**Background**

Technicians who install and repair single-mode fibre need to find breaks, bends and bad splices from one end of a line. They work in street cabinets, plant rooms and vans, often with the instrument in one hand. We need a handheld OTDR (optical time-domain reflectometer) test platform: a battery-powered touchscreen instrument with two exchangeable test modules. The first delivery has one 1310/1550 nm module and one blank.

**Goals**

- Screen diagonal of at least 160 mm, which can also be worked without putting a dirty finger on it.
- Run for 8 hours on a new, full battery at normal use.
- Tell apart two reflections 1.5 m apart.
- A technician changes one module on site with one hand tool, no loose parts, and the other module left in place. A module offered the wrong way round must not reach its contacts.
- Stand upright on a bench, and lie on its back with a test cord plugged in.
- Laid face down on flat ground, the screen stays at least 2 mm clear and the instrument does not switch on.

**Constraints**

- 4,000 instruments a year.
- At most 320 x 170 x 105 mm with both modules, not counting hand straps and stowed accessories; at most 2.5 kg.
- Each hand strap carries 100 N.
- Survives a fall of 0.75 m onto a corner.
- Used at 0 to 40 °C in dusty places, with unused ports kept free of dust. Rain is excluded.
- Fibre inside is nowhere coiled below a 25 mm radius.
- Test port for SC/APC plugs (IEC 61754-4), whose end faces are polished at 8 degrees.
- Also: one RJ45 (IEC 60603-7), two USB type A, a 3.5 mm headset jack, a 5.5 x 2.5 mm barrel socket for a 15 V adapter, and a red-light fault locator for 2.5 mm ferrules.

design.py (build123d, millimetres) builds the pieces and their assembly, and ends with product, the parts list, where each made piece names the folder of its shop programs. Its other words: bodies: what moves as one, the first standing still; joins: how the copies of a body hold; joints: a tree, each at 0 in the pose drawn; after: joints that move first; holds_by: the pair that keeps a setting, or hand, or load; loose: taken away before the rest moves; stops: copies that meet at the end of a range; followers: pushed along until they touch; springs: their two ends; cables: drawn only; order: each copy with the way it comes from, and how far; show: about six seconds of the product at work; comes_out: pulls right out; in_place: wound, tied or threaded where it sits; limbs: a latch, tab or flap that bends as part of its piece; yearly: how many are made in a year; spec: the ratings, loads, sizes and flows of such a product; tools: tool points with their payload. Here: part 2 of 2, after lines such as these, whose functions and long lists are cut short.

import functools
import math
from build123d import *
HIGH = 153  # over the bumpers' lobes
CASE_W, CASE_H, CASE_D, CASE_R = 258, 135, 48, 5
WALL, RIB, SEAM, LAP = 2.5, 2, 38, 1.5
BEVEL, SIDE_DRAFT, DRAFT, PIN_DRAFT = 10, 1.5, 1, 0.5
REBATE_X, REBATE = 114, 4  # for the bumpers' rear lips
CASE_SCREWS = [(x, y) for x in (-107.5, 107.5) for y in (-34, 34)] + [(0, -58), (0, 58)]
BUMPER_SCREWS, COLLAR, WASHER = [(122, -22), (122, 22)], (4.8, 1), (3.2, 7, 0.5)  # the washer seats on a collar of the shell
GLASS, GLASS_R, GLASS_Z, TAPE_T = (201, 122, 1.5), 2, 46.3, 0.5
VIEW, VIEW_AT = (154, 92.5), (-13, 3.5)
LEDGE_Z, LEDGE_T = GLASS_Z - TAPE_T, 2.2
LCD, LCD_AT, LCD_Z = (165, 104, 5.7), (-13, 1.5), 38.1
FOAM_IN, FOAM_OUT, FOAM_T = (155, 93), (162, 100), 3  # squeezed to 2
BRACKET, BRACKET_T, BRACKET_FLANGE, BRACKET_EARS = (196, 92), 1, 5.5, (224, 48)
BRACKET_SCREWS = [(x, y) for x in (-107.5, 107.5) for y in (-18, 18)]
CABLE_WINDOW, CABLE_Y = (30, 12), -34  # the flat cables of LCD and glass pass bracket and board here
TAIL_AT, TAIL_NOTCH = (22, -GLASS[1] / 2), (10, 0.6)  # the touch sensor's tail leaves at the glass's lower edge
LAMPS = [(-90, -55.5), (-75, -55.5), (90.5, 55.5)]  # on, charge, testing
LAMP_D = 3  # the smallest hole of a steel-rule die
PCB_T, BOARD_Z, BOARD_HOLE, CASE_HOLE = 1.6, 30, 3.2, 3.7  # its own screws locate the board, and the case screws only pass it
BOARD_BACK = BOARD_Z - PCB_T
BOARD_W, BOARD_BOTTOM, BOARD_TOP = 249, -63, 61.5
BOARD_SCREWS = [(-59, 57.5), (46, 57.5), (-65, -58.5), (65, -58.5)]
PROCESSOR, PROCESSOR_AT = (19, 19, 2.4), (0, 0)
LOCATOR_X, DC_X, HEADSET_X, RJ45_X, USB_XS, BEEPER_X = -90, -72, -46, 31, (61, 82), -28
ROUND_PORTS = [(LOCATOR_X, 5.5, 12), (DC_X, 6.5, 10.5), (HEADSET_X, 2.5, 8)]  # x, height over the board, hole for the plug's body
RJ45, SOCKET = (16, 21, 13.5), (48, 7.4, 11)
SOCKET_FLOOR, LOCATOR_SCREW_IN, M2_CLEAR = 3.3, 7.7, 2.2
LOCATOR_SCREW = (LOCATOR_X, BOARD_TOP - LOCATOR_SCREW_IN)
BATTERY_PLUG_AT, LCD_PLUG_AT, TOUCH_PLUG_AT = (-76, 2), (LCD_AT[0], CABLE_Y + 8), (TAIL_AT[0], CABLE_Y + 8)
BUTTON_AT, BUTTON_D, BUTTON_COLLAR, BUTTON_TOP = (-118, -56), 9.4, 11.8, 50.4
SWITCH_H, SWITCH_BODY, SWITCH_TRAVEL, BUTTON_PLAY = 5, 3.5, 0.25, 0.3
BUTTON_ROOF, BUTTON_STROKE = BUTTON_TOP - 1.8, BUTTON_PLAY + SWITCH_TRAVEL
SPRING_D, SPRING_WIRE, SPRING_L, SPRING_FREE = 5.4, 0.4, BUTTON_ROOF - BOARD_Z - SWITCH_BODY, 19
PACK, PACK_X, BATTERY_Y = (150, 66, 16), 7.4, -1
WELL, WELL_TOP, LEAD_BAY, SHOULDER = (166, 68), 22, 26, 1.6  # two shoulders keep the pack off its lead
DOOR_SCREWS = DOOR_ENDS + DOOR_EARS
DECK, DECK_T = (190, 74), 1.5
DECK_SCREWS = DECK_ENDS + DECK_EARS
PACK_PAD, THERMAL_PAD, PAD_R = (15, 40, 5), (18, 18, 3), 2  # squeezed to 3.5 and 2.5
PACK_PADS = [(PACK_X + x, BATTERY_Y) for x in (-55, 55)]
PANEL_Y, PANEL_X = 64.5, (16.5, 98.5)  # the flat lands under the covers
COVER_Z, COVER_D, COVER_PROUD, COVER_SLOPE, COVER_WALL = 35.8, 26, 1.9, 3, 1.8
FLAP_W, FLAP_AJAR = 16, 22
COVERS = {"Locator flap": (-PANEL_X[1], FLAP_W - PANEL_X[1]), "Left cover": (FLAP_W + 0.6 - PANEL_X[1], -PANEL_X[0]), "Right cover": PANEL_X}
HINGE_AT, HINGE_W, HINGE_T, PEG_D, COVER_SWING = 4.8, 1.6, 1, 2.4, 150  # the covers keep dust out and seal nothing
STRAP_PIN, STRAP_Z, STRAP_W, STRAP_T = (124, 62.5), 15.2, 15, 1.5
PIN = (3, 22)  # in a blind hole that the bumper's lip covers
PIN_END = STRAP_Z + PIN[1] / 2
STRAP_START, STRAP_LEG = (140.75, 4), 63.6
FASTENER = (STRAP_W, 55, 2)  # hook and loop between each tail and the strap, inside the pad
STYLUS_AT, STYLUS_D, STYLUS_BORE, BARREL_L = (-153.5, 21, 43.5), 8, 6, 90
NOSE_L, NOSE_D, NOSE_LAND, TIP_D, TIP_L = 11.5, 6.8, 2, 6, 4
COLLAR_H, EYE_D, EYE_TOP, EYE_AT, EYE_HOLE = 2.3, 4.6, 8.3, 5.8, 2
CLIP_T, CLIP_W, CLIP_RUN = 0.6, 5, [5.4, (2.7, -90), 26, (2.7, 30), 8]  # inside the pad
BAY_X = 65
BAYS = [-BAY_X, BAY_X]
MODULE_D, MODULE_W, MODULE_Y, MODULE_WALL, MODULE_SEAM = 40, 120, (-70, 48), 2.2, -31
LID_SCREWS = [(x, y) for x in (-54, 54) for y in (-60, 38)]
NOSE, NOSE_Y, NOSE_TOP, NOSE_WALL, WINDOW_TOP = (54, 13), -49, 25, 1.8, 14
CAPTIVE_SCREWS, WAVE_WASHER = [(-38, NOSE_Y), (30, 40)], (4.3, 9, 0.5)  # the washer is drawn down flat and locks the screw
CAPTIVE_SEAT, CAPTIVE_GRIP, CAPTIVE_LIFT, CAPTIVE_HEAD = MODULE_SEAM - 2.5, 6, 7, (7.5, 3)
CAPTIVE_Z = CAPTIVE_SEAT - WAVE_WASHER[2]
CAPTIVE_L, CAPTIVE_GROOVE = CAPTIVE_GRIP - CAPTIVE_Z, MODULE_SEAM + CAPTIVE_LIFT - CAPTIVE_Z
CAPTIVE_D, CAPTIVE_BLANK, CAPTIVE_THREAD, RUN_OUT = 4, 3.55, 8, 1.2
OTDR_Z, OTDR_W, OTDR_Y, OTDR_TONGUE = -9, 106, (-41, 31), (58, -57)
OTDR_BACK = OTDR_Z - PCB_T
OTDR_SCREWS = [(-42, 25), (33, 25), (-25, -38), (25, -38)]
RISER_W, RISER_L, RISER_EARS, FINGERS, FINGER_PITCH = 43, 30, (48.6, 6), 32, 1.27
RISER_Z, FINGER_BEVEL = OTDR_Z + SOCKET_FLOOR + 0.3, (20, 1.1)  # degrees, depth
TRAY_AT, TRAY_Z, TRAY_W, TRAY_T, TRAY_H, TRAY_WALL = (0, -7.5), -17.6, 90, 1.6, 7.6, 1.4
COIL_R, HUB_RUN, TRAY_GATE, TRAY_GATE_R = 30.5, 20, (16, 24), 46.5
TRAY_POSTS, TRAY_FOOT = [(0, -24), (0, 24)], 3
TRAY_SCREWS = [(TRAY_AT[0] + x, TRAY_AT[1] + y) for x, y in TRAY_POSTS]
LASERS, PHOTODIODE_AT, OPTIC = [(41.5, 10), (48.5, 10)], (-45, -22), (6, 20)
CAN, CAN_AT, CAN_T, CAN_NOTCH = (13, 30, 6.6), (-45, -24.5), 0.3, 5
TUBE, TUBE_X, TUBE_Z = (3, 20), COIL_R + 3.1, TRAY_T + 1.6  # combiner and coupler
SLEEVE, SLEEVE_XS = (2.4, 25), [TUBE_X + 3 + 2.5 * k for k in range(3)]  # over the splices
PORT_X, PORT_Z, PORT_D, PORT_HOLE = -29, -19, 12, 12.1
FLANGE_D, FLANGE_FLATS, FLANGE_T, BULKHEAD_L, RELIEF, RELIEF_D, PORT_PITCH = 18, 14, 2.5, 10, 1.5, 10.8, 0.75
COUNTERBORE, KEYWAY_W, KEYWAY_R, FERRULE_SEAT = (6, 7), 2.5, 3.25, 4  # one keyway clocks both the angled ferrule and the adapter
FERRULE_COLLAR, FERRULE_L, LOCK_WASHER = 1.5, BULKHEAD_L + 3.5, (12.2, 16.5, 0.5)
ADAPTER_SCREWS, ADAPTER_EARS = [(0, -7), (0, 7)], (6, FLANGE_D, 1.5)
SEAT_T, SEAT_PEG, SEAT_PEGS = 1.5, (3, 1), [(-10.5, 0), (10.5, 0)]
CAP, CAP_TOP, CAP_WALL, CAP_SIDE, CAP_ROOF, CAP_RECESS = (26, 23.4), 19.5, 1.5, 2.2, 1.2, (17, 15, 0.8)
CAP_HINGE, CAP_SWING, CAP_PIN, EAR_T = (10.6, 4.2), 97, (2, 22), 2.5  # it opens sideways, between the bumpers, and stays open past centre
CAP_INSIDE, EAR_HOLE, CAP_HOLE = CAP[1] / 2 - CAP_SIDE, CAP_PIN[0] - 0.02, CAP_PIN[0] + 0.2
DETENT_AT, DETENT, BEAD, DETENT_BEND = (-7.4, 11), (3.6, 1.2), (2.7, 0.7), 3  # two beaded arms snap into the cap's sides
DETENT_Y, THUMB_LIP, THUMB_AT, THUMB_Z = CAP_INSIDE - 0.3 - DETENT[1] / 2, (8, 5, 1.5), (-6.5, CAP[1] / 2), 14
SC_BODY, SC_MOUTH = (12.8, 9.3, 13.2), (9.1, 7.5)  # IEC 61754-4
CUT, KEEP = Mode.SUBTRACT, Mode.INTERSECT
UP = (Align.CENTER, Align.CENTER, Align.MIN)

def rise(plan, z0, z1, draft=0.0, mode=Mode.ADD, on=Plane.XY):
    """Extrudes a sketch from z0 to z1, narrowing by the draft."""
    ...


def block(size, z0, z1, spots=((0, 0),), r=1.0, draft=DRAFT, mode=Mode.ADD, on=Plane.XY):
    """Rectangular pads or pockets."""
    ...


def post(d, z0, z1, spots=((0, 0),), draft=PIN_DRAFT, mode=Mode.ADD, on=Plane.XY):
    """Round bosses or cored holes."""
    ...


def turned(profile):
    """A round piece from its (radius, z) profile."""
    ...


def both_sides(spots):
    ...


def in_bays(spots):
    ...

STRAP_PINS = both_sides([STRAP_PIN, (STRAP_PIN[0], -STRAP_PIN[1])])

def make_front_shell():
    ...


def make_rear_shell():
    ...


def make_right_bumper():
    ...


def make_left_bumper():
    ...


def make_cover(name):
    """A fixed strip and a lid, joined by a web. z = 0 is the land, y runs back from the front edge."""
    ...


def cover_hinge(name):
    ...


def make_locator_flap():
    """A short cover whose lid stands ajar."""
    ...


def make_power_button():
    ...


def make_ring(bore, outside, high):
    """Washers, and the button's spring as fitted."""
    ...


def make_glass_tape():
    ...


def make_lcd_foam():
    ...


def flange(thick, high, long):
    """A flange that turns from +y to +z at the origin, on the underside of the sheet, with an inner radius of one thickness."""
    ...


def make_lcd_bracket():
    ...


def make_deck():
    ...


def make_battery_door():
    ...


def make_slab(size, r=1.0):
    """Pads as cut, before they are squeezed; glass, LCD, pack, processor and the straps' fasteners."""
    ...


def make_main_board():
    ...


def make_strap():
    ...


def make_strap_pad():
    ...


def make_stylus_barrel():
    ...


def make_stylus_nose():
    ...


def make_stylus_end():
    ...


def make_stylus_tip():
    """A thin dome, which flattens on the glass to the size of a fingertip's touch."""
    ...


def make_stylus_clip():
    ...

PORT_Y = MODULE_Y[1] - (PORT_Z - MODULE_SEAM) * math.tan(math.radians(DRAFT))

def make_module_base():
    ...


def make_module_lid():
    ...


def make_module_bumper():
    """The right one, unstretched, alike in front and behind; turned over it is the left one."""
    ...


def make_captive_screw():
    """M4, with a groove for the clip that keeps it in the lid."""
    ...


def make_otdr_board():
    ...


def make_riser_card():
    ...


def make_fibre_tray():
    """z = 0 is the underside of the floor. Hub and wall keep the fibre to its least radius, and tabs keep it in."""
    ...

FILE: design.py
def make_shield_can():
    """z = 0 is the outside of its roof."""
    w, long, high = CAN
    with BuildPart() as can:
        block((w - 4 * CAN_T, long - 4 * CAN_T), 0, CAN_T, r=0, draft=0)
        for turn, across, along in ((0, long, w), (90, w, long), (180, long, w), (270, w, long)):
            with Locations(Rot(0, 0, turn) * Pos(0, across / 2 - 2 * CAN_T)):
                add(flange(CAN_T, high, along - 4 * CAN_T - 1))
        block((CAN_NOTCH, 2), high, high - CAN_NOTCH, [(0, long / 2)], r=0, draft=0, mode=CUT)  # for the pigtail's boot
    return can.part


# Optical port, with z = 0 on the module's top and y toward the back

def keyed(d, wide, z0, z1, mode=Mode.ADD):
    """A round with a key toward +x."""
    with BuildSketch() as plan:
        Circle(d / 2)
        SlotCenterPoint((KEYWAY_R / 2, 0), (KEYWAY_R, 0), wide)
    return rise(plan.sketch, z0, z1, mode=mode)

def make_bulkhead():
    """z = 0 is the underside of the flange, whose flats lie between the seat's ribs. M12 x 0.75 outside, two M2 for the adapter."""
    r, root = PORT_D / 2, RELIEF_D / 2
    with BuildPart() as bulkhead:
        add(turned([(0, FLANGE_T), (FLANGE_D / 2, FLANGE_T), (FLANGE_D / 2, 0), (root, 0), (root, -RELIEF), (r, -RELIEF),
                    (r, r - root - BULKHEAD_L), (root, -BULKHEAD_L), (0, -BULKHEAD_L)]))
        block((FLANGE_FLATS, 2 * FLANGE_D), FLANGE_T, -BULKHEAD_L, r=0, draft=0, mode=KEEP)
        keyed(COUNTERBORE[0], KEYWAY_W, FLANGE_T, FLANGE_T - COUNTERBORE[1], CUT)
        post(FERRULE_SEAT, FLANGE_T, -BULKHEAD_L, draft=0, mode=CUT)
        post(2, FLANGE_T, 0, ADAPTER_SCREWS, 0, CUT)
    return bulkhead.part


def cross_holes(d, spots, mode=Mode.ADD):
    return post(d, -40, 40, spots, 0, mode, Plane.XZ)


def make_cap_seat():
    x, z = CAP_HINGE
    with BuildPart() as seat:
        block(CAP, 0, SEAT_T, r=2)
        post(SEAT_PEG[0], 0, -SEAT_PEG[1], SEAT_PEGS)
        block((CAP_WALL, 10), SEAT_T, SEAT_T + 1.8, both_sides([((FLANGE_FLATS + CAP_WALL) / 2 + 0.05, 0)]), r=0)  # ribs that hold the bulkhead by its flats
        block((4.6, EAR_T), SEAT_T, z + 2.5, [(x, side * (CAP_INSIDE - 0.2 - EAR_T / 2)) for side in (-1, 1)], r=0, draft=PIN_DRAFT)
        block((1.2, 2 * CAP_INSIDE - EAR_T), SEAT_T, z + 2.5, [(x + 1.7, 0)], r=0, draft=PIN_DRAFT)  # joins the ears, and shuts the cap's open heel
        for side in (-1, 1):
            block(DETENT, SEAT_T, DETENT_AT[1] + 1.8, [(DETENT_AT[0], side * DETENT_Y)], r=0, draft=PIN_DRAFT)
            face = DETENT_Y + DETENT[1] / 2 - 0.1
            post(BEAD[0], side * face, side * (face + BEAD[1]), [DETENT_AT], 45, on=Plane.XZ)
        post(PORT_HOLE, 0, SEAT_T, draft=0, mode=CUT)
        post(2.8, 0, SEAT_T, ADAPTER_SCREWS, 0, CUT)  # for the tips of the adapter's screws
        cross_holes(EAR_HOLE, [CAP_HINGE], CUT)
    return seat.part


def cap_room():
    """The hollow of the cap, open low at the hinge, and the relief of its heel."""
    x, z = CAP_HINGE
    with BuildPart() as room:
        block((CAP[0] - 2 * CAP_WALL, 2 * CAP_INSIDE), SEAT_T, CAP_TOP - CAP_RECESS[2] - CAP_ROOF, r=0.8, draft=PIN_DRAFT)
        block((6, 2 * CAP_INSIDE), SEAT_T, z + 3.5, [(CAP[0] / 2, 0)], r=0, draft=PIN_DRAFT)
        with BuildSketch(Plane.XZ):
            with Locations((x, z)):
                Rectangle(5, 5, align=(Align.MIN, Align.MAX))
                Circle(z - SEAT_T - 0.1, mode=CUT)
        extrude(amount=CAP[1] / 2 + 1, both=True)
    return room.part


def make_port_cap():
    with BuildPart() as cap:
        block(CAP, SEAT_T, CAP_TOP, r=2, draft=PIN_DRAFT)
        fillet(cap.faces().sort_by(Axis.Z)[-1].edges(), 0.8)
        block(THUMB_LIP, THUMB_Z, THUMB_Z + THUMB_LIP[2], [THUMB_AT])
        block(CAP_RECESS, CAP_TOP, CAP_TOP - CAP_RECESS[2], draft=5, mode=CUT)
        add(cap_room(), mode=CUT)
        cross_holes(CAP_HOLE, [CAP_HINGE, DETENT_AT], CUT)
    return cap.part


# Bought parts

def make_pan_screw(d, length, point):
    """ISO 7045, or with a long point a tapping screw."""
    head, high = {2: (2, 1.6), 2.2: (2.1, 1.8), 2.9: (2.75, 2.4), 3: (2.8, 2.4)}[d]
    with BuildPart() as screw:
        add(turned([(0, high), (0.62 * head, high), (head, high / 2), (head, 0), (d / 2, 0), (d / 2, point - length), (max(d / 2 - point, d / 10), -length), (0, -length)]))
        for size in ((d, d / 4), (d / 4, d)):
            block(size, high, 0.4 * high, r=0, draft=0, mode=CUT)
    return screw.part


def make_door_screw():
    with BuildPart() as screw:
        add(turned([(0, 0), (3.36, 0), (1.5, -1.86), (1.5, -7.7), (1.2, -8), (0, -8)]))
        with BuildSketch():
            RegularPolygon(1, 6, major_radius=False)
        extrude(amount=-1.3, mode=CUT)
    return screw.part


def make_insert(d, length):
    return turned([(d / 2, 0), (d / 2 + 0.5, 0), (d / 2 + 0.5, -length), (d / 2, -length)])


def make_pin(d, length):
    with BuildPart() as pin:
        Cylinder(d / 2, length, align=UP)
        chamfer(pin.edges().filter_by(GeomType.CIRCLE), d / 10)
    return pin.part


def make_e_clip():
    with BuildPart() as clip:
        with BuildSketch():
            Circle(3.5)
            Circle(1.6, mode=CUT)
            Rectangle(5, 2.7, align=(Align.MIN, Align.CENTER), mode=CUT)
        extrude(amount=0.6)
    return clip.part


def make_panel_nut():
    with BuildPart() as nut:
        with BuildSketch():
            RegularPolygon(7, 6, major_radius=False)
            Circle(PORT_D / 2, mode=CUT)
        extrude(amount=2)
    return nut.part


def make_hole_plug():
    with BuildPart() as plug:
        add(turned([(0, 1.5), (7.75, 1.2), (7.75, 0), (5.95, 0), (5.95, -2.2), (6.35, -3.8), (5.45, -9.5), (4.9, -9.5), (4.9, 0), (0, 0)]))
        for size in ((14, 1.5), (1.5, 14)):
            block(size, -0.8, -9.5, r=0, draft=0, mode=CUT)
    return plug.part


def make_switch_body():
    with BuildPart() as body:
        Box(6, 6, SWITCH_BODY, align=UP)
        block((9, 0.7), 0, 0.3, [(0, -2.25), (0, 2.25)], r=0, draft=0)
        post(3.7, SWITCH_BODY, 2.2, draft=0, mode=CUT)
    return body.part


def make_switch_plunger():
    return turned([(0, SWITCH_H), (1.6, SWITCH_H), (1.75, SWITCH_H - 0.15), (1.75, 2.7), (0, 2.7)])


def make_rj45_jack():
    """IEC 60603-7, with its latch toward the board. Like the locator, it stands on z = 0 with its mouth at y = 0, open to -y."""
    with BuildPart() as jack:
        Box(*RJ45, align=(Align.CENTER, Align.MIN, Align.MIN))
        for wide, z0, z1, y0, y1 in ((11.9, 4.9, 11.7, 0, 8.8), (6.3, 3.3, 11.7, 0, 11.2), (4.06, 1.1, 5.5, 0, 8.8), (6.3, 1.1, 5.5, 2.4, 11.2)):
            block((wide, y1 - y0), z0, z1, [(0, (y0 + y1) / 2)], r=0, draft=0, mode=CUT)
    return jack.part

def make_fault_locator():
    with BuildPart() as locator:
        block((11, 11), 0, 11, [(0, 10.5)], r=0, draft=0)
        post(4.6, 0, -5, [(0, ROUND_PORTS[0][1])], 0, on=Plane.XZ)
        post(2.5, 0, -8, [(0, ROUND_PORTS[0][1])], 0, CUT, Plane.XZ)
        post(2, 0, 3.5, [(0, LOCATOR_SCREW_IN)], 0, CUT)
    return locator.part


def make_bay_socket():
    with BuildPart() as socket:
        Box(*SOCKET, align=UP)
        block((RISER_W + 0.3, PCB_T + 0.2), SOCKET[2], SOCKET_FLOOR, r=0, draft=0, mode=CUT)
        block((RISER_W + 2.7, PCB_T + 2.6), SOCKET[2], SOCKET[2] - 1.3, r=0, draft=45, mode=CUT)
    return socket.part


def make_optic():
    """A laser or photodiode in its coaxial can, with a mounting block and the boot of its pigtail toward -y."""
    d, long = OPTIC
    with BuildPart() as optic:
        Box(d, 6, d, align=UP)
        post(d - 0.6, 0, long - 9, [(0, d / 2)], 0, on=Plane.XZ)
        post(3.4, long - 9, long - 3, [(0, d / 2)], 8, on=Plane.XZ)
    return optic.part


def make_ferrule():
    """2.5 mm zirconia in its holder, whose collar seats on the counterbore's floor; z = 0 is the underside of the bulkhead's flange."""
    floor, tip, holder = FLANGE_T - COUNTERBORE[1], FLANGE_T + 0.9, FERRULE_SEAT / 2 - 0.02
    with BuildPart() as ferrule:
        add(turned([(0, tip), (0.9, tip), (1.25, tip - 0.4), (1.25, floor), (holder, floor), (holder, -BULKHEAD_L - 0.5), (1, -FERRULE_L), (0, -FERRULE_L)]))
        keyed(COUNTERBORE[0] - 0.2, KEYWAY_W - 0.06, floor, floor + FERRULE_COLLAR)
    return ferrule.part


def make_sc_adapter():
    with BuildPart() as adapter:
        block(SC_BODY, 0, SC_BODY[2], r=0.6, draft=0)
        block(ADAPTER_EARS, 0, ADAPTER_EARS[2], r=2.5, draft=0)
        block(SC_MOUTH, SC_BODY[2], 1, r=0, draft=0, mode=CUT)
        block((2.1, 2), SC_BODY[2], 6, [(0, SC_BODY[1] / 2)], r=0, draft=0, mode=CUT)  # key slot
        keyed(COUNTERBORE[0] - 0.1, KEYWAY_W - 0.06, 0, FERRULE_COLLAR + 0.1 - COUNTERBORE[1])
        post(4.6, 0, 7, draft=0)  # holder of the split sleeve
        post(2.5, -COUNTERBORE[1], 7, draft=0, mode=CUT)
        post(M2_CLEAR, 0, ADAPTER_EARS[2], ADAPTER_SCREWS, 0, CUT)
    return adapter.part


# Places

CASE = Location(Plane((0, CASE_D, HIGH / 2), x_dir=(1, 0, 0), z_dir=(0, -1, 0)))
OVER, TURNED = Rot(180, 0, 0), Rot(0, 180, 0)


def on(spot=(0, 0), z=0.0, bay=0.0):
    return CASE * Pos(bay + spot[0], spot[1], z)


def at(x, y, z):
    """A point of the case in the product's frame."""
    return list(on((x, y), z).position)


LAND = Pos(at(0, PANEL_Y, COVER_Z))
BLANK_PORT, PORT = (Pos(at(bay + PORT_X, PORT_Y, PORT_Z)) * Rot(DRAFT, 0, 0) for bay in BAYS)  # square to the drafted wall
STYLUS = Pos(STYLUS_AT)
FIBRE_Z = TRAY_Z - TUBE_Z
SPLICES = [*SLEEVE_XS, *[-x for x in SLEEVE_XS[:2]]]

if __name__ == "__main__":
    short_screw, long_screw, m2_screw = make_pan_screw(2.2, 6.5, 1.8), make_pan_screw(2.9, 9.5, 2.3), make_pan_screw(2, 4, 0.24)
    strap, strap_pad, optic, tube = make_strap(), make_strap_pad(), make_optic(), make_pin(*TUBE)
    module_base, module_lid, module_bumper = make_module_base(), make_module_lid(), make_module_bumper()
    assembly = Compound(children=[
        on() * make_front_shell(),  # Front shell-1
        on() * make_rear_shell(),  # Rear shell-1
        on() * make_left_bumper(),  # Left bumper-1
        on() * make_right_bumper(),  # Right bumper-1
        on(z=GLASS_Z) * make_slab(GLASS, GLASS_R),  # Touch glass-1
        on(z=LEDGE_Z) * make_glass_tape(),  # Glass tape-1
        on(VIEW_AT, LEDGE_Z - FOAM_T) * make_lcd_foam(),  # LCD foam-1
        on(LCD_AT, LCD_Z) * make_slab(LCD, 0.5),  # LCD-1
        on(z=LCD_Z) * make_lcd_bracket(),  # LCD bracket-1
        *[on(spot, LEDGE_Z - 14.5) * make_pin(LAMP_D, 14.5) for spot in LAMPS],  # Light pipe
        on(BUTTON_AT) * make_power_button(),  # Power button-1
        on(BUTTON_AT, BOARD_Z + SWITCH_BODY) * make_ring(SPRING_D - 2 * SPRING_WIRE, SPRING_D, SPRING_L),  # Button spring-1
        on(z=BOARD_Z) * OVER * make_main_board(),  # Main board-1
        on(BUTTON_AT, BOARD_Z) * make_switch_body(),  # Switch body-1
        on(BUTTON_AT, BOARD_Z) * make_switch_plunger(),  # Switch plunger-1
        on(PROCESSOR_AT, BOARD_BACK) * OVER * make_slab(PROCESSOR, 0.3),  # Processor-1
        on((RJ45_X, BOARD_TOP), BOARD_BACK) * OVER * make_rj45_jack(),  # RJ45 jack-1
        on((LOCATOR_X, BOARD_TOP), BOARD_BACK) * OVER * make_fault_locator(),  # Fault locator-1
        *[on((0, NOSE_Y), BOARD_BACK, bay) * OVER * make_bay_socket() for bay in BAYS],  # Bay socket
        on((0, NOSE_Y), OTDR_Z, BAY_X) * make_bay_socket(),  # Bay socket-3
        on(z=WELL_TOP) * make_deck(),  # Deck-1
        on(PROCESSOR_AT, WELL_TOP + DECK_T) * make_slab(THERMAL_PAD, PAD_R),  # Thermal pad-1
        *[on(spot, WELL_TOP - PACK_PAD[2]) * make_slab(PACK_PAD, PAD_R) for spot in PACK_PADS],  # Battery pad
        on((PACK_X, BATTERY_Y), WALL) * make_slab(PACK, 3),  # Battery pack-1
        on() * make_battery_door(),  # Battery door-1
        LAND * make_locator_flap(),  # Locator flap-1
        LAND * make_cover("Left cover"),  # Left cover-1
        LAND * make_cover("Right cover"),  # Right cover-1
        *[on(spot, PIN_END - PIN[1]) * make_pin(*PIN) for spot in STRAP_PINS],  # Strap pin
        *[on(z=STRAP_Z) * turn * strap for turn in (TURNED, Rot())],  # Strap
        *[on(z=STRAP_Z) * turn * Rot(-90, 0, 0) * strap_pad for turn in (TURNED, Rot())],  # Strap pad
        *[on(z=STRAP_Z) * turn * Pos(STRAP_START[0] + STRAP_T / 2, side * (STRAP_START[1] + FASTENER[1] / 2)) * Rot(0, 90, 0) * make_slab(FASTENER) for turn in (TURNED, Rot()) for side in (-1, 1)],  # Strap fastener
        STYLUS * make_stylus_barrel(),  # Stylus barrel-1
        STYLUS * make_stylus_nose(),  # Stylus nose-1
        STYLUS * Pos(0, 0, -NOSE_L) * make_stylus_tip(),  # Stylus tip-1
        STYLUS * Pos(0, 0, BARREL_L) * make_stylus_clip(),  # Stylus clip-1
        STYLUS * Pos(0, 0, BARREL_L + CLIP_T) * make_stylus_end(),  # Stylus end-1
        *[on(bay=bay) * module_base for bay in BAYS],  # Module base
        *[on(bay=bay) * module_lid for bay in BAYS],  # Module lid
        *[on(z=-MODULE_D / 2, bay=bay) * turn * module_bumper for bay in BAYS for turn in (TURNED, Rot())],  # Module bumper
        *[on(spot, CAPTIVE_Z) * OVER * make_captive_screw() for spot in in_bays(CAPTIVE_SCREWS)],  # Captive screw
        *[on(spot, CAPTIVE_Z) * make_ring(*WAVE_WASHER) for spot in in_bays(CAPTIVE_SCREWS)],  # Wave washer
        *[on(spot, CAPTIVE_Z + CAPTIVE_GROOVE + 0.025) * make_e_clip() for spot in in_bays(CAPTIVE_SCREWS)],  # Screw clip
        BLANK_PORT * make_hole_plug(),  # Hole plug-1
        on(z=OTDR_Z, bay=BAY_X) * OVER * make_otdr_board(),  # OTDR board-1
        on((0, NOSE_Y + PCB_T / 2), RISER_Z, BAY_X) * Rot(90, 0, 0) * make_riser_card(),  # Riser card-1
        on(LASERS[0], OTDR_BACK, BAY_X) * TURNED * optic,  # Laser 1310-1
        on(LASERS[1], OTDR_BACK, BAY_X) * TURNED * optic,  # Laser 1550-1
        on(PHOTODIODE_AT, OTDR_BACK, BAY_X) * OVER * optic,
        on(CAN_AT, OTDR_BACK - CAN[2], BAY_X) * make_shield_can(),  # Shield can-1
        on(TRAY_AT, TRAY_Z, BAY_X) * OVER * make_fibre_tray(),  # Fibre tray-1
        on((TUBE_X, TRAY_AT[1] + TUBE[1] / 2), FIBRE_Z, BAY_X) * Rot(90, 0, 0) * tube,  # Combiner-1
        on((-TUBE_X, TRAY_AT[1] + TUBE[1] / 2), FIBRE_Z, BAY_X) * Rot(90, 0, 0) * tube,  # Coupler-1
        *[on((x, TRAY_AT[1] + SLEEVE[1] / 2), FIBRE_Z, BAY_X) * Rot(90, 0, 0) * make_pin(*SLEEVE) for x in SPLICES],  # Splice sleeve
        PORT * make_cap_seat(),  # Cap seat-1
        PORT * make_port_cap(),  # Port cap-1
        PORT * Pos(CAP_HINGE[0], CAP_PIN[1] / 2, CAP_HINGE[1]) * Rot(90, 0, 0) * make_pin(*CAP_PIN),  # Cap pin-1
        PORT * Pos(0, 0, SEAT_T) * make_bulkhead(),  # Bulkhead-1
        PORT * Pos(0, 0, SEAT_T) * make_ferrule(),  # Ferrule-1
        PORT * Pos(0, 0, SEAT_T + FLANGE_T) * make_sc_adapter(),  # SC adapter-1
        *[PORT * Pos(*spot, SEAT_T + FLANGE_T + ADAPTER_EARS[2]) * m2_screw for spot in ADAPTER_SCREWS],  # Adapter screw
        PORT * Pos(0, 0, -MODULE_WALL) * OVER * make_ring(*LOCK_WASHER),  # Lock washer-1
        PORT * Pos(0, 0, -MODULE_WALL - LOCK_WASHER[2]) * OVER * make_panel_nut(),  # Panel nut-1
        on(LOCATOR_SCREW, BOARD_Z) * m2_screw,  # Locator screw-1
        *[on(spot, BOARD_Z) * OVER * make_insert(3, 6) for spot in CASE_SCREWS],  # M3 insert
        *[on(spot, WALL) * OVER * make_insert(3, 6) for spot in DOOR_SCREWS],  # M3 insert
        *[on(spot) * OVER * make_insert(4, 8) for spot in in_bays(CAPTIVE_SCREWS)],  # M4 insert
        *[on(spot, BOARD_BACK - 2.4) * OVER * make_pan_screw(3, 10, 0.35) for spot in CASE_SCREWS],  # Case screw
        *[on(spot) * OVER * make_door_screw() for spot in DOOR_SCREWS],  # Door screw
        *[on(spot, LCD_Z - BRACKET_T) * OVER * short_screw for spot in BRACKET_SCREWS],  # Bracket screw
        *[on(spot, BOARD_BACK) * OVER * long_screw for spot in BOARD_SCREWS],  # Board screw
        *[on(spot, WELL_TOP + DECK_T) * long_screw for spot in DECK_SCREWS],  # Deck screw
        *[on(spot, REBATE - COLLAR[1]) * OVER * make_ring(*WASHER) for spot in both_sides(BUMPER_SCREWS)],  # Bumper washer
        *[on(spot, REBATE - COLLAR[1] - WASHER[2]) * OVER * long_screw for spot in both_sides(BUMPER_SCREWS)],  # Bumper screw
        *[on(spot, CAPTIVE_SEAT) * OVER * long_screw for spot in in_bays(LID_SCREWS)],  # Lid screw
        *[on(spot, OTDR_BACK, BAY_X) * OVER * short_screw for spot in OTDR_SCREWS],  # OTDR screw
        *[on(spot, OTDR_BACK - TRAY_FOOT, BAY_X) * OVER * make_pan_screw(2.2, 9.5, 1.8) for spot in TRAY_SCREWS],  # Tray screw
    ])

VIOLET, GREY, RUBBER, GREEN = "#37326f plastic", "#8e9492 plastic", "#909692 rubber", "#3cd21c plastic"
FRONT, BACK, TOP, BOTTOM, LEFT, RIGHT = [0, -1, 0], [0, 1, 0], [0, 0, 1], [0, 0, -1], [-1, 0, 0], [1, 0, 0]
PORT_UP, PORT_DOWN, PORT_BACK = list(PORT.z_axis.direction), list(-PORT.z_axis.direction), list(PORT.y_axis.direction)
DETENTS = {"front detent": -1, "back detent": 1}
UNDONE = 360 * CAPTIVE_LIFT / 0.7


def made(name, material, finish, **more):
    return {name: {"folder": name.lower().replace(" ", "_"), "material": material, "finish": finish, **more}}


def bought(name, what, material, finish, grams, **more):
    return {name: {"bought": what, "material": material, "finish": finish, "grams": grams, **more}}


def thread(male, d, pitch, z0, z1, spot=(0, 0)):
    return {"male": male, "d": d, "pitch": pitch, "from": [*spot, z0], "to": [*spot, z1]}


def copies(name, last, first=1):
    return [f"{name}-{k}" for k in range(first, last + 1)]


def put(names, way=None, travel=45):
    return {"put": names.split(", ") if isinstance(names, str) else names, **({"from": way, "travel": travel} if way else {})}


def join(how, host, *names):
    return [[name, host, how] for name in names]


def module_case(k):
    return [f"Module base-{k}", f"Module lid-{k}", *copies("Module bumper", 2 * k, 2 * k - 1), *copies("Lid screw", 4 * k, 4 * k - 3), *copies("Wave washer", 2 * k, 2 * k - 1)]


def closing(k):
    """The steps that close module k."""
    return [{"group": f"lid {k}", "steps": [put(f"Module lid-{k}"), *[put(copies(name, 2 * k, 2 * k - 1), BACK) for name in ("Wave washer", "Captive screw")],
                                            put(copies("Screw clip", 2 * k, 2 * k - 1), LEFT, 8)]},
            put(f"@lid {k}", BACK), put(copies("Lid screw", 4 * k, 4 * k - 3), BACK), put(f"Module bumper-{2 * k - 1}", LEFT), put(f"Module bumper-{2 * k}", RIGHT)]


def quarter(spot, end, lift):
    """Places and headings of a quarter turn, from a spot at the tray's side to its upper (1) or lower (-1) end."""
    x, y, z = spot
    r, side, drop = abs(TRAY_AT[1] + end * (SLEEVE[1] / 2 + COIL_R) - y), math.copysign(1, x), FIBRE_Z - lift - z
    turns = [(math.sin(math.radians(a)), math.cos(math.radians(a))) for a in range(0, 91, 30)]
    return [(Vector(x - side * r * (1 - c), y + end * r * s, z + drop * s * s), Vector(-side * r * s, end * r * c, 2 * drop * s * c)) for s, c in turns]


def half_turn(start, stop, end, lift):
    """Round the hub, each end an x in the tray or a spot outside it."""
    start, stop = (spot if isinstance(spot, tuple) else (spot, TRAY_AT[1] + end * SLEEVE[1] / 2, FIBRE_Z) for spot in (start, stop))
    return quarter(start, end, lift) + [(spot, -way) for spot, way in quarter(stop, end, lift)[::-1]]


def fibre(*stations):
    """A pigtail in the OTDR module."""
    return {"d": 0.9, "finish": "yellow plastic", "through": [["otdr", at(BAY_X + spot.X, spot.Y, spot.Z), list(Vector(way.X, -way.Z, way.Y).normalized())] for spot, way in stations]}


def lead(d, finish, *stations):
    return {"d": d, "finish": finish, "through": [[body, list(spot), way] for body, spot, way in stations]}


OPTIC_Z, BOOT = OTDR_BACK - OPTIC[0] / 2, OPTIC[1] - 4
PHOTODIODE_END, LASER_ENDS = (PHOTODIODE_AT[0], PHOTODIODE_AT[1] + BOOT, OPTIC_Z), [(x, y - BOOT, OPTIC_Z) for x, y in LASERS]
PORT_TAIL = [(Vector(PORT_X, PORT_Y + SEAT_T - FERRULE_L, PORT_Z), Vector(0, -1)), (Vector(-COIL_R, TRAY_AT[1] + SLEEVE[1] / 2, FIBRE_Z), Vector(0, -1))]
COUPLER_TOP, COUPLER_END, COMBINER_TOP, COMBINER_END = ((side * TUBE_X, TRAY_AT[1] + end * TUBE[1] / 2, FIBRE_Z) for side in (-1, 1) for end in (1, -1))
EYE, CRIMP, CRIMP_L = Vector(STYLUS_AT) + (0, 0, BARREL_L + CLIP_T + EYE_AT), Vector(-175.5, 21, 115), 8
OPTICS = ["Laser 1310-1", "Laser 1550-1", "Photodiode-1"]
ON_MAIN_BOARD = ["Processor-1", "RJ45 jack-1", "Fault locator-1", *copies("Bay socket", 2)]
STYLUS_PARTS = [f"Stylus {part}-1" for part in ("barrel", "nose", "tip", "clip", "end")]
SWITCH = "tactile switch 6 x 6 x 5, surface mount, 1.6 N"

product = {
    "name": "Handheld OTDR test platform",
    "yearly": 4000,
    "pieces": {
        **made("Front shell", "PC-ABS V0", VIOLET),
        **made("Rear shell", "PC-ABS V0", VIOLET),
        **made("Battery door", "PC-ABS V0", VIOLET),
        **made("Power button", "PC-ABS", "#4a4d50 plastic"),
        **made("Button spring", "stainless steel 304", "stainless steel"),
        **made("Left bumper", "rubber EPDM", RUBBER),

        **made("Right bumper", "rubber EPDM", RUBBER),
        **made("Module bumper", "rubber EPDM", RUBBER),
        **made("Locator flap", "silicone", RUBBER),
        **made("Left cover", "silicone", RUBBER),
        **made("Right cover", "silicone", RUBBER),
        **made("Glass tape", "PET", "#1f2b14 plastic"),
        **made("LCD foam", "foam", "black foam"),
        **made("Battery pad", "foam", "black foam"),
        **made("Thermal pad", "silicone", "#d9a3a3 rubber"),  # filled to conduct heat
        **made("LCD bracket", "aluminium 5052-H32", "aluminium"),
        **made("Deck", "aluminium 5052-H32", "aluminium"),
        **made("Main board", "FR4", "green"),
        **made("OTDR board", "FR4", "green"),
        **made("Riser card", "FR4", "green"),
        **made("Strap", "fabric", "black fabric"),
        **made("Strap pad", "fabric", "black fabric"),
        **made("Stylus barrel", "aluminium 6063-T6", "black paint"),
        **made("Stylus nose", "brass C360", "chrome"),
        **made("Stylus end", "brass C360", "chrome"),
        **made("Stylus tip", "silicone", "black rubber"),  # filled to conduct current
        **made("Stylus clip", "stainless spring steel 301", "stainless steel", flexible=True),
        **made("Module base", "PC-ABS V0", GREY),
        **made("Module lid", "PC-ABS V0", GREY),
        **made("Captive screw", "stainless steel 304", "stainless steel", threads=[thread(True, CAPTIVE_D, 0.7, -CAPTIVE_L, CAPTIVE_THREAD - CAPTIVE_L)]),
        **made("Fibre tray", "PC-ABS V0", "black plastic"),
        **made("Shield can", "nickel silver", "nickel"),
        **made("Bulkhead", "brass C360", "nickel", threads=[thread(True, PORT_D, PORT_PITCH, -RELIEF, -BULKHEAD_L), *[thread(False, 2, 0.4, FLANGE_T, 0, spot) for spot in ADAPTER_SCREWS]]),
        **made("Cap seat", "PC", GREEN),
        **made("Port cap", "PC", GREEN),
        **bought("Touch glass", "capacitive touch glass 201 x 122 x 1.5 with flex tail", "glass", "#101410 clear", 92),
        **bought("LCD", "TFT display 7 inch 800 x 480, LED backlight 1.5 W", "glass", "#050607 plastic", 150),
        **bought("Light pipe", "press-in light pipe 3 x 14.5", "PC", "clear", 0.1),  # its crush ribs are left out
        **bought("Switch body", SWITCH, "PA6", "black plastic", 0.25),
        **bought("Switch plunger", SWITCH, "acetal (POM)", "grey plastic", 0.03),
        **bought("Processor", "application processor BGA-324 19 x 19, 1.7 W", "epoxy", "black plastic", 2),
        **bought("RJ45 jack", "RJ45 jack with magnetics, shielded", "PBT-GF30", "nickel", 6),
        **bought("Fault locator", "red laser unit 650 nm 1 mW with 2.5 mm ferrule socket", "brass", "nickel", 8, threads=[thread(False, 2, 0.4, 0, 3.5, (0, LOCATOR_SCREW_IN))]),
        **bought("Bay socket", "card-edge socket 2 x 32, 1.27 pitch", "PBT-GF30", "black plastic", 5),
        **bought("Battery pack", "lithium polymer pack 7.4 V 10 Ah with protection board and thermistor", "lithium polymer", "#2f5fa8 plastic", 370),
        **bought("Laser 1310", "pulsed laser diode 1310 nm with pigtail, 0.1 W", "stainless steel", "stainless steel", 4),
        **bought("Laser 1550", "pulsed laser diode 1550 nm with pigtail, 0.1 W", "stainless steel", "stainless steel", 4),
        **bought("Photodiode", "InGaAs avalanche photodiode with pigtail", "stainless steel", "stainless steel", 4),
        **bought("Combiner", "fused wavelength combiner 1310/1550 nm, tube 3 x 20", "stainless steel", "stainless steel", 1),
        **bought("Coupler", "fused 3 dB fibre coupler, tube 3 x 20", "stainless steel", "stainless steel", 1),
        **bought("Splice sleeve", "fusion splice protector, steel tube 2.4 x 25", "stainless steel", "stainless steel", 0.4),
        **bought("Ferrule", "zirconia ferrule 2.5 mm in a keyed holder, polished at 8 degrees to its key, with pigtail", "ceramic", "white plastic", 0.8),
        **bought("SC adapter", "keyed SC/APC adapter with split sleeve, for two screws", "PBT-GF30", GREEN, 2),  # its latch hooks are left out
        **bought("Lock washer", "internal tooth lock washer 12.2 x 16.5 x 0.5", "stainless steel", "stainless steel", 0.3),  # drawn without its teeth
        **bought("Strap fastener", "hook-and-loop tape 15 x 55, both halves, closed", "fabric", "black fabric", 0.6),
        **bought("Cap pin", "knurled pin 2 x 22 for plastics", "stainless steel", "stainless steel", 0.5),
        **bought("Strap pin", "knurled pin 3 x 22 for plastics", "stainless steel", "stainless steel", 1.2),
        **bought("Panel nut", "thin panel nut M12x0.75, hexagon 14, 2 thick, brass", "brass", "nickel", 1.07, threads=[thread(False, PORT_D, PORT_PITCH, 0, 2)]),
        **bought("Hole plug", "hole plug 12 mm, flat head 15.5, panel 0.8 to 3.2", "PA6", GREY, 0.64),
        **{name: {"bought": size} for name, size in {
            "Adapter screw": "ISO7045 M2x4", "Locator screw": "ISO7045 M2x4", "Screw clip": "DIN6799 3.2", "Wave washer": "DIN137 M4", "Bumper washer": "ISO7089 M3", "M3 insert": "INSERT M3x6", "M4 insert": "INSERT M4x8",
            "Case screw": "ISO7045 M3x10", "Door screw": "ISO10642 M3x8", "Bracket screw": "TAPPING 2.2x6.5", "OTDR screw": "TAPPING 2.2x6.5", "Tray screw": "TAPPING 2.2x9.5",
            **{f"{kind} screw": "TAPPING 2.9x9.5" for kind in ("Board", "Deck", "Bumper", "Lid")}}.items()},
    },
    "bodies": {
        "frame": ["Front shell-1"],
        "button": ["Power button-1"],
        "plunger": ["Switch plunger-1"],
        "stylus": STYLUS_PARTS,
        "blank": [*module_case(1), "Hole plug-1"],
        "otdr": [*module_case(2), *OPTICS, *copies("OTDR screw", 4), *copies("Tray screw", 2), *copies("Adapter screw", 2), *copies("Splice sleeve", 5), "Bay socket-3", *[f"{name}-1" for name in (
            "OTDR board", "Riser card", "Shield can", "Fibre tray", "Combiner", "Coupler", "Cap seat", "Cap pin", "Bulkhead", "Ferrule", "SC adapter", "Lock washer", "Panel nut")]],
        "cap": ["Port cap-1"],
        **{f"screw {k}": [f"Captive screw-{k}", f"Screw clip-{k}"] for k in range(1, 5)},
    },
    "joins": [
        *join("press", "Front shell-1", *copies("M3 insert", 6), *copies("Light pipe", 3)),  # all inserts are melted in with a hot tip
        *join("press", "Rear shell-1", *copies("M3 insert", 10, 7), *copies("M4 insert", 4), *copies("Strap pin", 4)),
        *join("glue", "Glass tape-1", "Front shell-1", "Touch glass-1", "LCD foam-1"),
        *join("glue", "Deck-1", *copies("Battery pad", 2), "Thermal pad-1"),  # the thermal pad only clings by its tack
        *join("solder", "Main board-1", "Switch body-1", *ON_MAIN_BOARD),
        *join("snap", "Rear shell-1", *[f"{name}-1" for name in COVERS]),
        *join("snap", "Front shell-1", "Left bumper-1", "Right bumper-1"),
        *[[f"Strap-{(k + 1) // 2}", f"Strap pin-{k}", "tie"] for k in range(1, 5)],
        *[[f"Strap fastener-{k}", f"Strap-{(k + 1) // 2}", "sew"] for k in range(1, 5)],  # hooks on the tail, loops on the strap: they close each loop, and let it out for the hand
        *[[f"Strap pad-{k}", f"Strap-{k}", "sew"] for k in (1, 2)],
        *join("glue", "Stylus barrel-1", "Stylus nose-1", "Stylus end-1"),  # with conductive epoxy
        *join("glue", "Stylus end-1", "Stylus clip-1"),
        ["Stylus tip-1", "Stylus nose-1", "press"],
        *[[f"Module bumper-{k}", f"Module base-{(k + 1) // 2}", "snap"] for k in range(1, 5)],
        ["Hole plug-1", "Module base-1", "snap"],
        *join("solder", "OTDR board-1", "Bay socket-3", "Shield can-1", *OPTICS),
        *join("glue", "Fibre tray-1", "Combiner-1", "Coupler-1", *copies("Splice sleeve", 5)),  # with silicone
        ["Ferrule-1", "Bulkhead-1", "glue"],
        ["Cap pin-1", "Cap seat-1", "press"],
    ],
    "joints": [
        {"name": "power", "type": "slide", "on": "frame", "moves": "button", "at": at(*BUTTON_AT, BUTTON_TOP), "axis": BACK, "range": [0, BUTTON_STROKE]},
        {"name": "switch", "type": "slide", "on": "frame", "moves": "plunger", "at": at(*BUTTON_AT, BOARD_Z + SWITCH_H), "axis": BACK, "range": [0, SWITCH_TRAVEL]},
        {"name": "stylus", "type": "slide", "on": "frame", "moves": "stylus", "at": STYLUS_AT, "axis": TOP, "range": [0, 45], "loose": True, "holds_by": ["Stylus clip-1", "Strap pad-1"]},
        *[{"name": body, "type": "slide", "on": "frame", "moves": body, "at": at(bay, NOSE_Y, 0), "axis": BACK, "range": [0, 40], "comes_out": True,
           "after": {f"screw {k}": UNDONE for k in screws}} for body, bay, screws in zip(("blank", "otdr"), BAYS, ((1, 2), (3, 4)))],
        # Each screw leaves with its module, and so hangs on it here, though its thread runs in an insert of the frame
        *[{"name": f"screw {k}", "type": "screw", "on": "blank" if k < 3 else "otdr", "moves": f"screw {k}", "at": at(*spot, CAPTIVE_SEAT), "axis": BACK, "pitch": 0.7, "range": [0, UNDONE]}
          for k, spot in enumerate(in_bays(CAPTIVE_SCREWS), 1)],
        {"name": "cap", "type": "hinge", "on": "otdr", "moves": "cap", "at": list((PORT * Pos(CAP_HINGE[0], 0, CAP_HINGE[1])).position), "axis": PORT_BACK, "range": [0, CAP_SWING],
         "after": dict.fromkeys(DETENTS, DETENT_BEND), "holds_by": ["Cap seat-1", "Port cap-1"]},
    ],
    "followers": [{"joint": "switch", "between": ["Switch plunger-1", "Power button-1"], "toward": -1}],
    "springs": [{"copy": "Button spring-1", "from": ["frame", at(*BUTTON_AT, BOARD_Z + SWITCH_BODY)], "to": ["button", at(*BUTTON_AT, BUTTON_ROOF)]}],
    "stops": [{"joint": "power", "at": 0, "between": ["Power button-1", "Front shell-1"]},
              *[{"joint": "cap", "at": end, "between": ["Port cap-1", "Cap seat-1"]} for end in (0, CAP_SWING)],
              *[{"joint": f"screw {k}", "at": UNDONE, "between": [f"Screw clip-{k}", f"Module lid-{(k + 1) // 2}"]} for k in range(1, 5)]],
    "limbs": [
        *[{"name": name.lower(), "of": f"{name}-1", "box": [[left - 2, HINGE_AT, -6], [right + 2, COVER_D + 4, 20]], "at": list(LAND.position + cover_hinge(name).position),
           "axis": list(cover_hinge(name).direction), "range": [-FLAP_AJAR * (name == "Locator flap"), COVER_SWING - FLAP_AJAR * (name == "Locator flap")]} for name, (left, right) in COVERS.items()],
        *[{"name": name, "of": "Cap seat-1", "box": [[DETENT_AT[0] - 2.5, side * DETENT_Y - 2, SEAT_T + 0.1], [DETENT_AT[0] + 2.5, side * DETENT_Y + 2, CAP_TOP]],
           "at": list((PORT * Pos(DETENT_AT[0], side * DETENT_Y, SEAT_T)).position), "axis": [side, 0, 0], "range": [0, DETENT_BEND]} for name, side in DETENTS.items()],
    ],
    "cables": [
        # From part to splice and on to the next part, at a radius of 30 or more; the spare turns for splicing are left out
        fibre(*PORT_TAIL, *half_turn(-COIL_R, SPLICES[0], -1, -1), *half_turn(SPLICES[0], COUPLER_TOP, 1, -1)),
        fibre(*half_turn(COUPLER_END, SPLICES[1], -1, 0), *half_turn(SPLICES[1], PHOTODIODE_END, 1, 2)),
        fibre(*half_turn(COUPLER_END, SPLICES[2], -1, -1), *half_turn(SPLICES[2], -COIL_R, 1, 0), *half_turn(-COIL_R, COMBINER_END, -1, 0)),
        *[fibre(*half_turn(COMBINER_TOP, x, 1, lift - 1), *half_turn(x, end, -1, lift)) for x, end, lift in zip(SPLICES[3:], LASER_ENDS, (2, 1))],
        # The pack's lead and the flat cables of LCD and glass are drawn round, without plugs or the slack for plugging them
        *[lead(1.6, finish, ("frame", at(PACK_X - PACK[0] / 2, BATTERY_Y + y, 12), LEFT), ("frame", at(BATTERY_PLUG_AT[0], BATTERY_PLUG_AT[1] + y, BOARD_BACK), FRONT))
          for y, finish in ((-2.5, "red plastic"), (0, "yellow plastic"), (2.5, "black plastic"))],
        lead(1.5, "orange plastic", ("frame", at(LCD_PLUG_AT[0], CABLE_Y, LCD_Z), BACK), ("frame", at(LCD_PLUG_AT[0], CABLE_Y, BOARD_BACK), BACK), ("frame", at(*LCD_PLUG_AT, BOARD_BACK - 1), TOP)),
        lead(0.3, "orange plastic", ("frame", at(*TAIL_AT, GLASS_Z), BACK), ("frame", at(*TAIL_AT, LCD_Z), BACK),
             ("frame", at(TAIL_AT[0], -BRACKET[1] / 2, BOARD_Z + 1.5), TOP), ("frame", at(TAIL_AT[0], CABLE_Y - 2, BOARD_Z + 1.5), TOP),
             ("frame", at(TAIL_AT[0], CABLE_Y, BOARD_BACK), BACK), ("frame", at(*TOUCH_PLUG_AT, BOARD_BACK - 1), TOP)),
        # The stylus's loop, crimp sleeve and cord; the rest of the cord, stowed in the pad, is left out
        *[lead(0.7, "black fabric", ("stylus", EYE + (0, y, 0), [-1, 0, -0.5]), ("frame", CRIMP, [-0.3, 0, -1])) for y in (-2, 2)],
        lead(4.6, "nickel", ("frame", CRIMP, BOTTOM), ("frame", CRIMP - (0, 0, CRIMP_L), BOTTOM)),
        lead(3.6, "black fabric", ("frame", CRIMP - (0, 0, CRIMP_L), BOTTOM), ("frame", (-175.5, 22, 84), [0.3, 0, -1]), ("frame", (-167, 25, 75.5), RIGHT), ("frame", (-149.5, 32, 83), [1, 0, 0.6])),
    ],
    "order": [
        put("Front shell-1"), put(copies("M3 insert", 6), BACK), put(copies("Light pipe", 3), FRONT), put("Glass tape-1", FRONT), put("Touch glass-1", FRONT),
        put("LCD foam-1", BACK), put("LCD-1", BACK), put("LCD bracket-1", BACK), put(copies("Bracket screw", 4), BACK), put("Power button-1", BACK), put("Button spring-1", BACK),
        {"group": "main board", "steps": [put("Main board-1"), put(ON_MAIN_BOARD, BACK), put("Locator screw-1", FRONT), put("Switch body-1, Switch plunger-1", FRONT)]},
        put("@main board", BACK), put(copies("Board screw", 4), BACK),
        {"group": "back", "steps": [put("Rear shell-1"), put([*copies("M3 insert", 10, 7), *copies("M4 insert", 4), *copies("Strap pin", 4)], BACK), put("Deck-1", FRONT),
                                    put(copies("Deck screw", 6), FRONT), put("Thermal pad-1", FRONT), put(copies("Battery pad", 2), BACK), put([f"{name}-1" for name in COVERS], TOP)]},
        put("@back", BACK), put(copies("Case screw", 6), BACK), put("Battery pack-1", BACK), put("Battery door-1", BACK), put(copies("Door screw", 4), BACK),
        put("Left bumper-1", LEFT), put("Right bumper-1", RIGHT), put(copies("Bumper washer", 4), BACK), put(copies("Bumper screw", 4), BACK),
        # The fasteners are sewn on before a strap is threaded, and its pad is folded round it and sewn
        {"put": copies("Strap", 2), "in_place": "threaded"}, put(copies("Strap fastener", 4), BACK), {"put": copies("Strap pad", 2), "in_place": "wound"},
        {"group": "blank", "steps": [put("Module base-1"), put("Hole plug-1", PORT_UP), *closing(1)]},
        {"group": "otdr", "steps": [
            put("Module base-2"), put("Cap seat-1", PORT_UP), put("Bulkhead-1", PORT_UP), put("Lock washer-1", PORT_DOWN, 16), put("Panel nut-1", PORT_DOWN, 16),
            put("Ferrule-1", PORT_UP), put("SC adapter-1", PORT_UP), put(copies("Adapter screw", 2), PORT_UP), put("Port cap-1", PORT_UP), put("Cap pin-1", PORT_BACK, 30),
            {"group": "measuring board", "steps": [put("OTDR board-1"), put("Bay socket-3", FRONT), put("Riser card-1", FRONT), put(OPTICS, BACK), put("Shield can-1", BACK)]},
            put("@measuring board", BACK, 70), put(copies("OTDR screw", 4), BACK), put("Fibre tray-1", BACK), put(copies("Tray screw", 2), BACK),
            put("Combiner-1, Coupler-1", BACK), *[put(name, BACK) for name in copies("Splice sleeve", 5)], *closing(2)]},
        put("@blank", BACK), put("@otdr", BACK),
        {"group": "stylus", "steps": [put("Stylus barrel-1"), put("Stylus nose-1", BOTTOM), put("Stylus tip-1", BOTTOM), put("Stylus clip-1", TOP), put("Stylus end-1", TOP)]},
        put("@stylus", TOP, 120),
    ],
    "show": [{"move": {"power": BUTTON_STROKE}, "seconds": 0.4}, {"light": True, "move": {"power": 0, **dict.fromkeys(DETENTS, DETENT_BEND)}, "seconds": 0.6}, {"move": {"cap": CAP_SWING}, "seconds": 1},
             {"move": {**dict.fromkeys(DETENTS, 0), "right cover": COVER_SWING, "locator flap": COVER_SWING - FLAP_AJAR, "stylus": 40}, "seconds": 1.2}, {"move": {"screw 3": UNDONE, "screw 4": UNDONE}, "seconds": 1.2},
             {"move": {"otdr": 40}, "seconds": 1.4}],
    # The watts are those of use; with the pack on charge the adapter gives 28
    "spec": {"size": [None, CASE_D + MODULE_D + 3, HIGH], "grams": 2000, "volts": 15, "watts": 8, "run_hours": 8, "mates": [["RJ45 jack-1", "RJ45 jack"]],
             "swap": {"pull": BACK, "grip": "Module lid-2", "tools": True, "undo": copies("Captive screw", 4, 3)},
             "loads": [{"on": name, "newtons": 100, "way": way} for name, way in (("Strap pin-3", TOP), ("Strap-2", RIGHT))]},
}
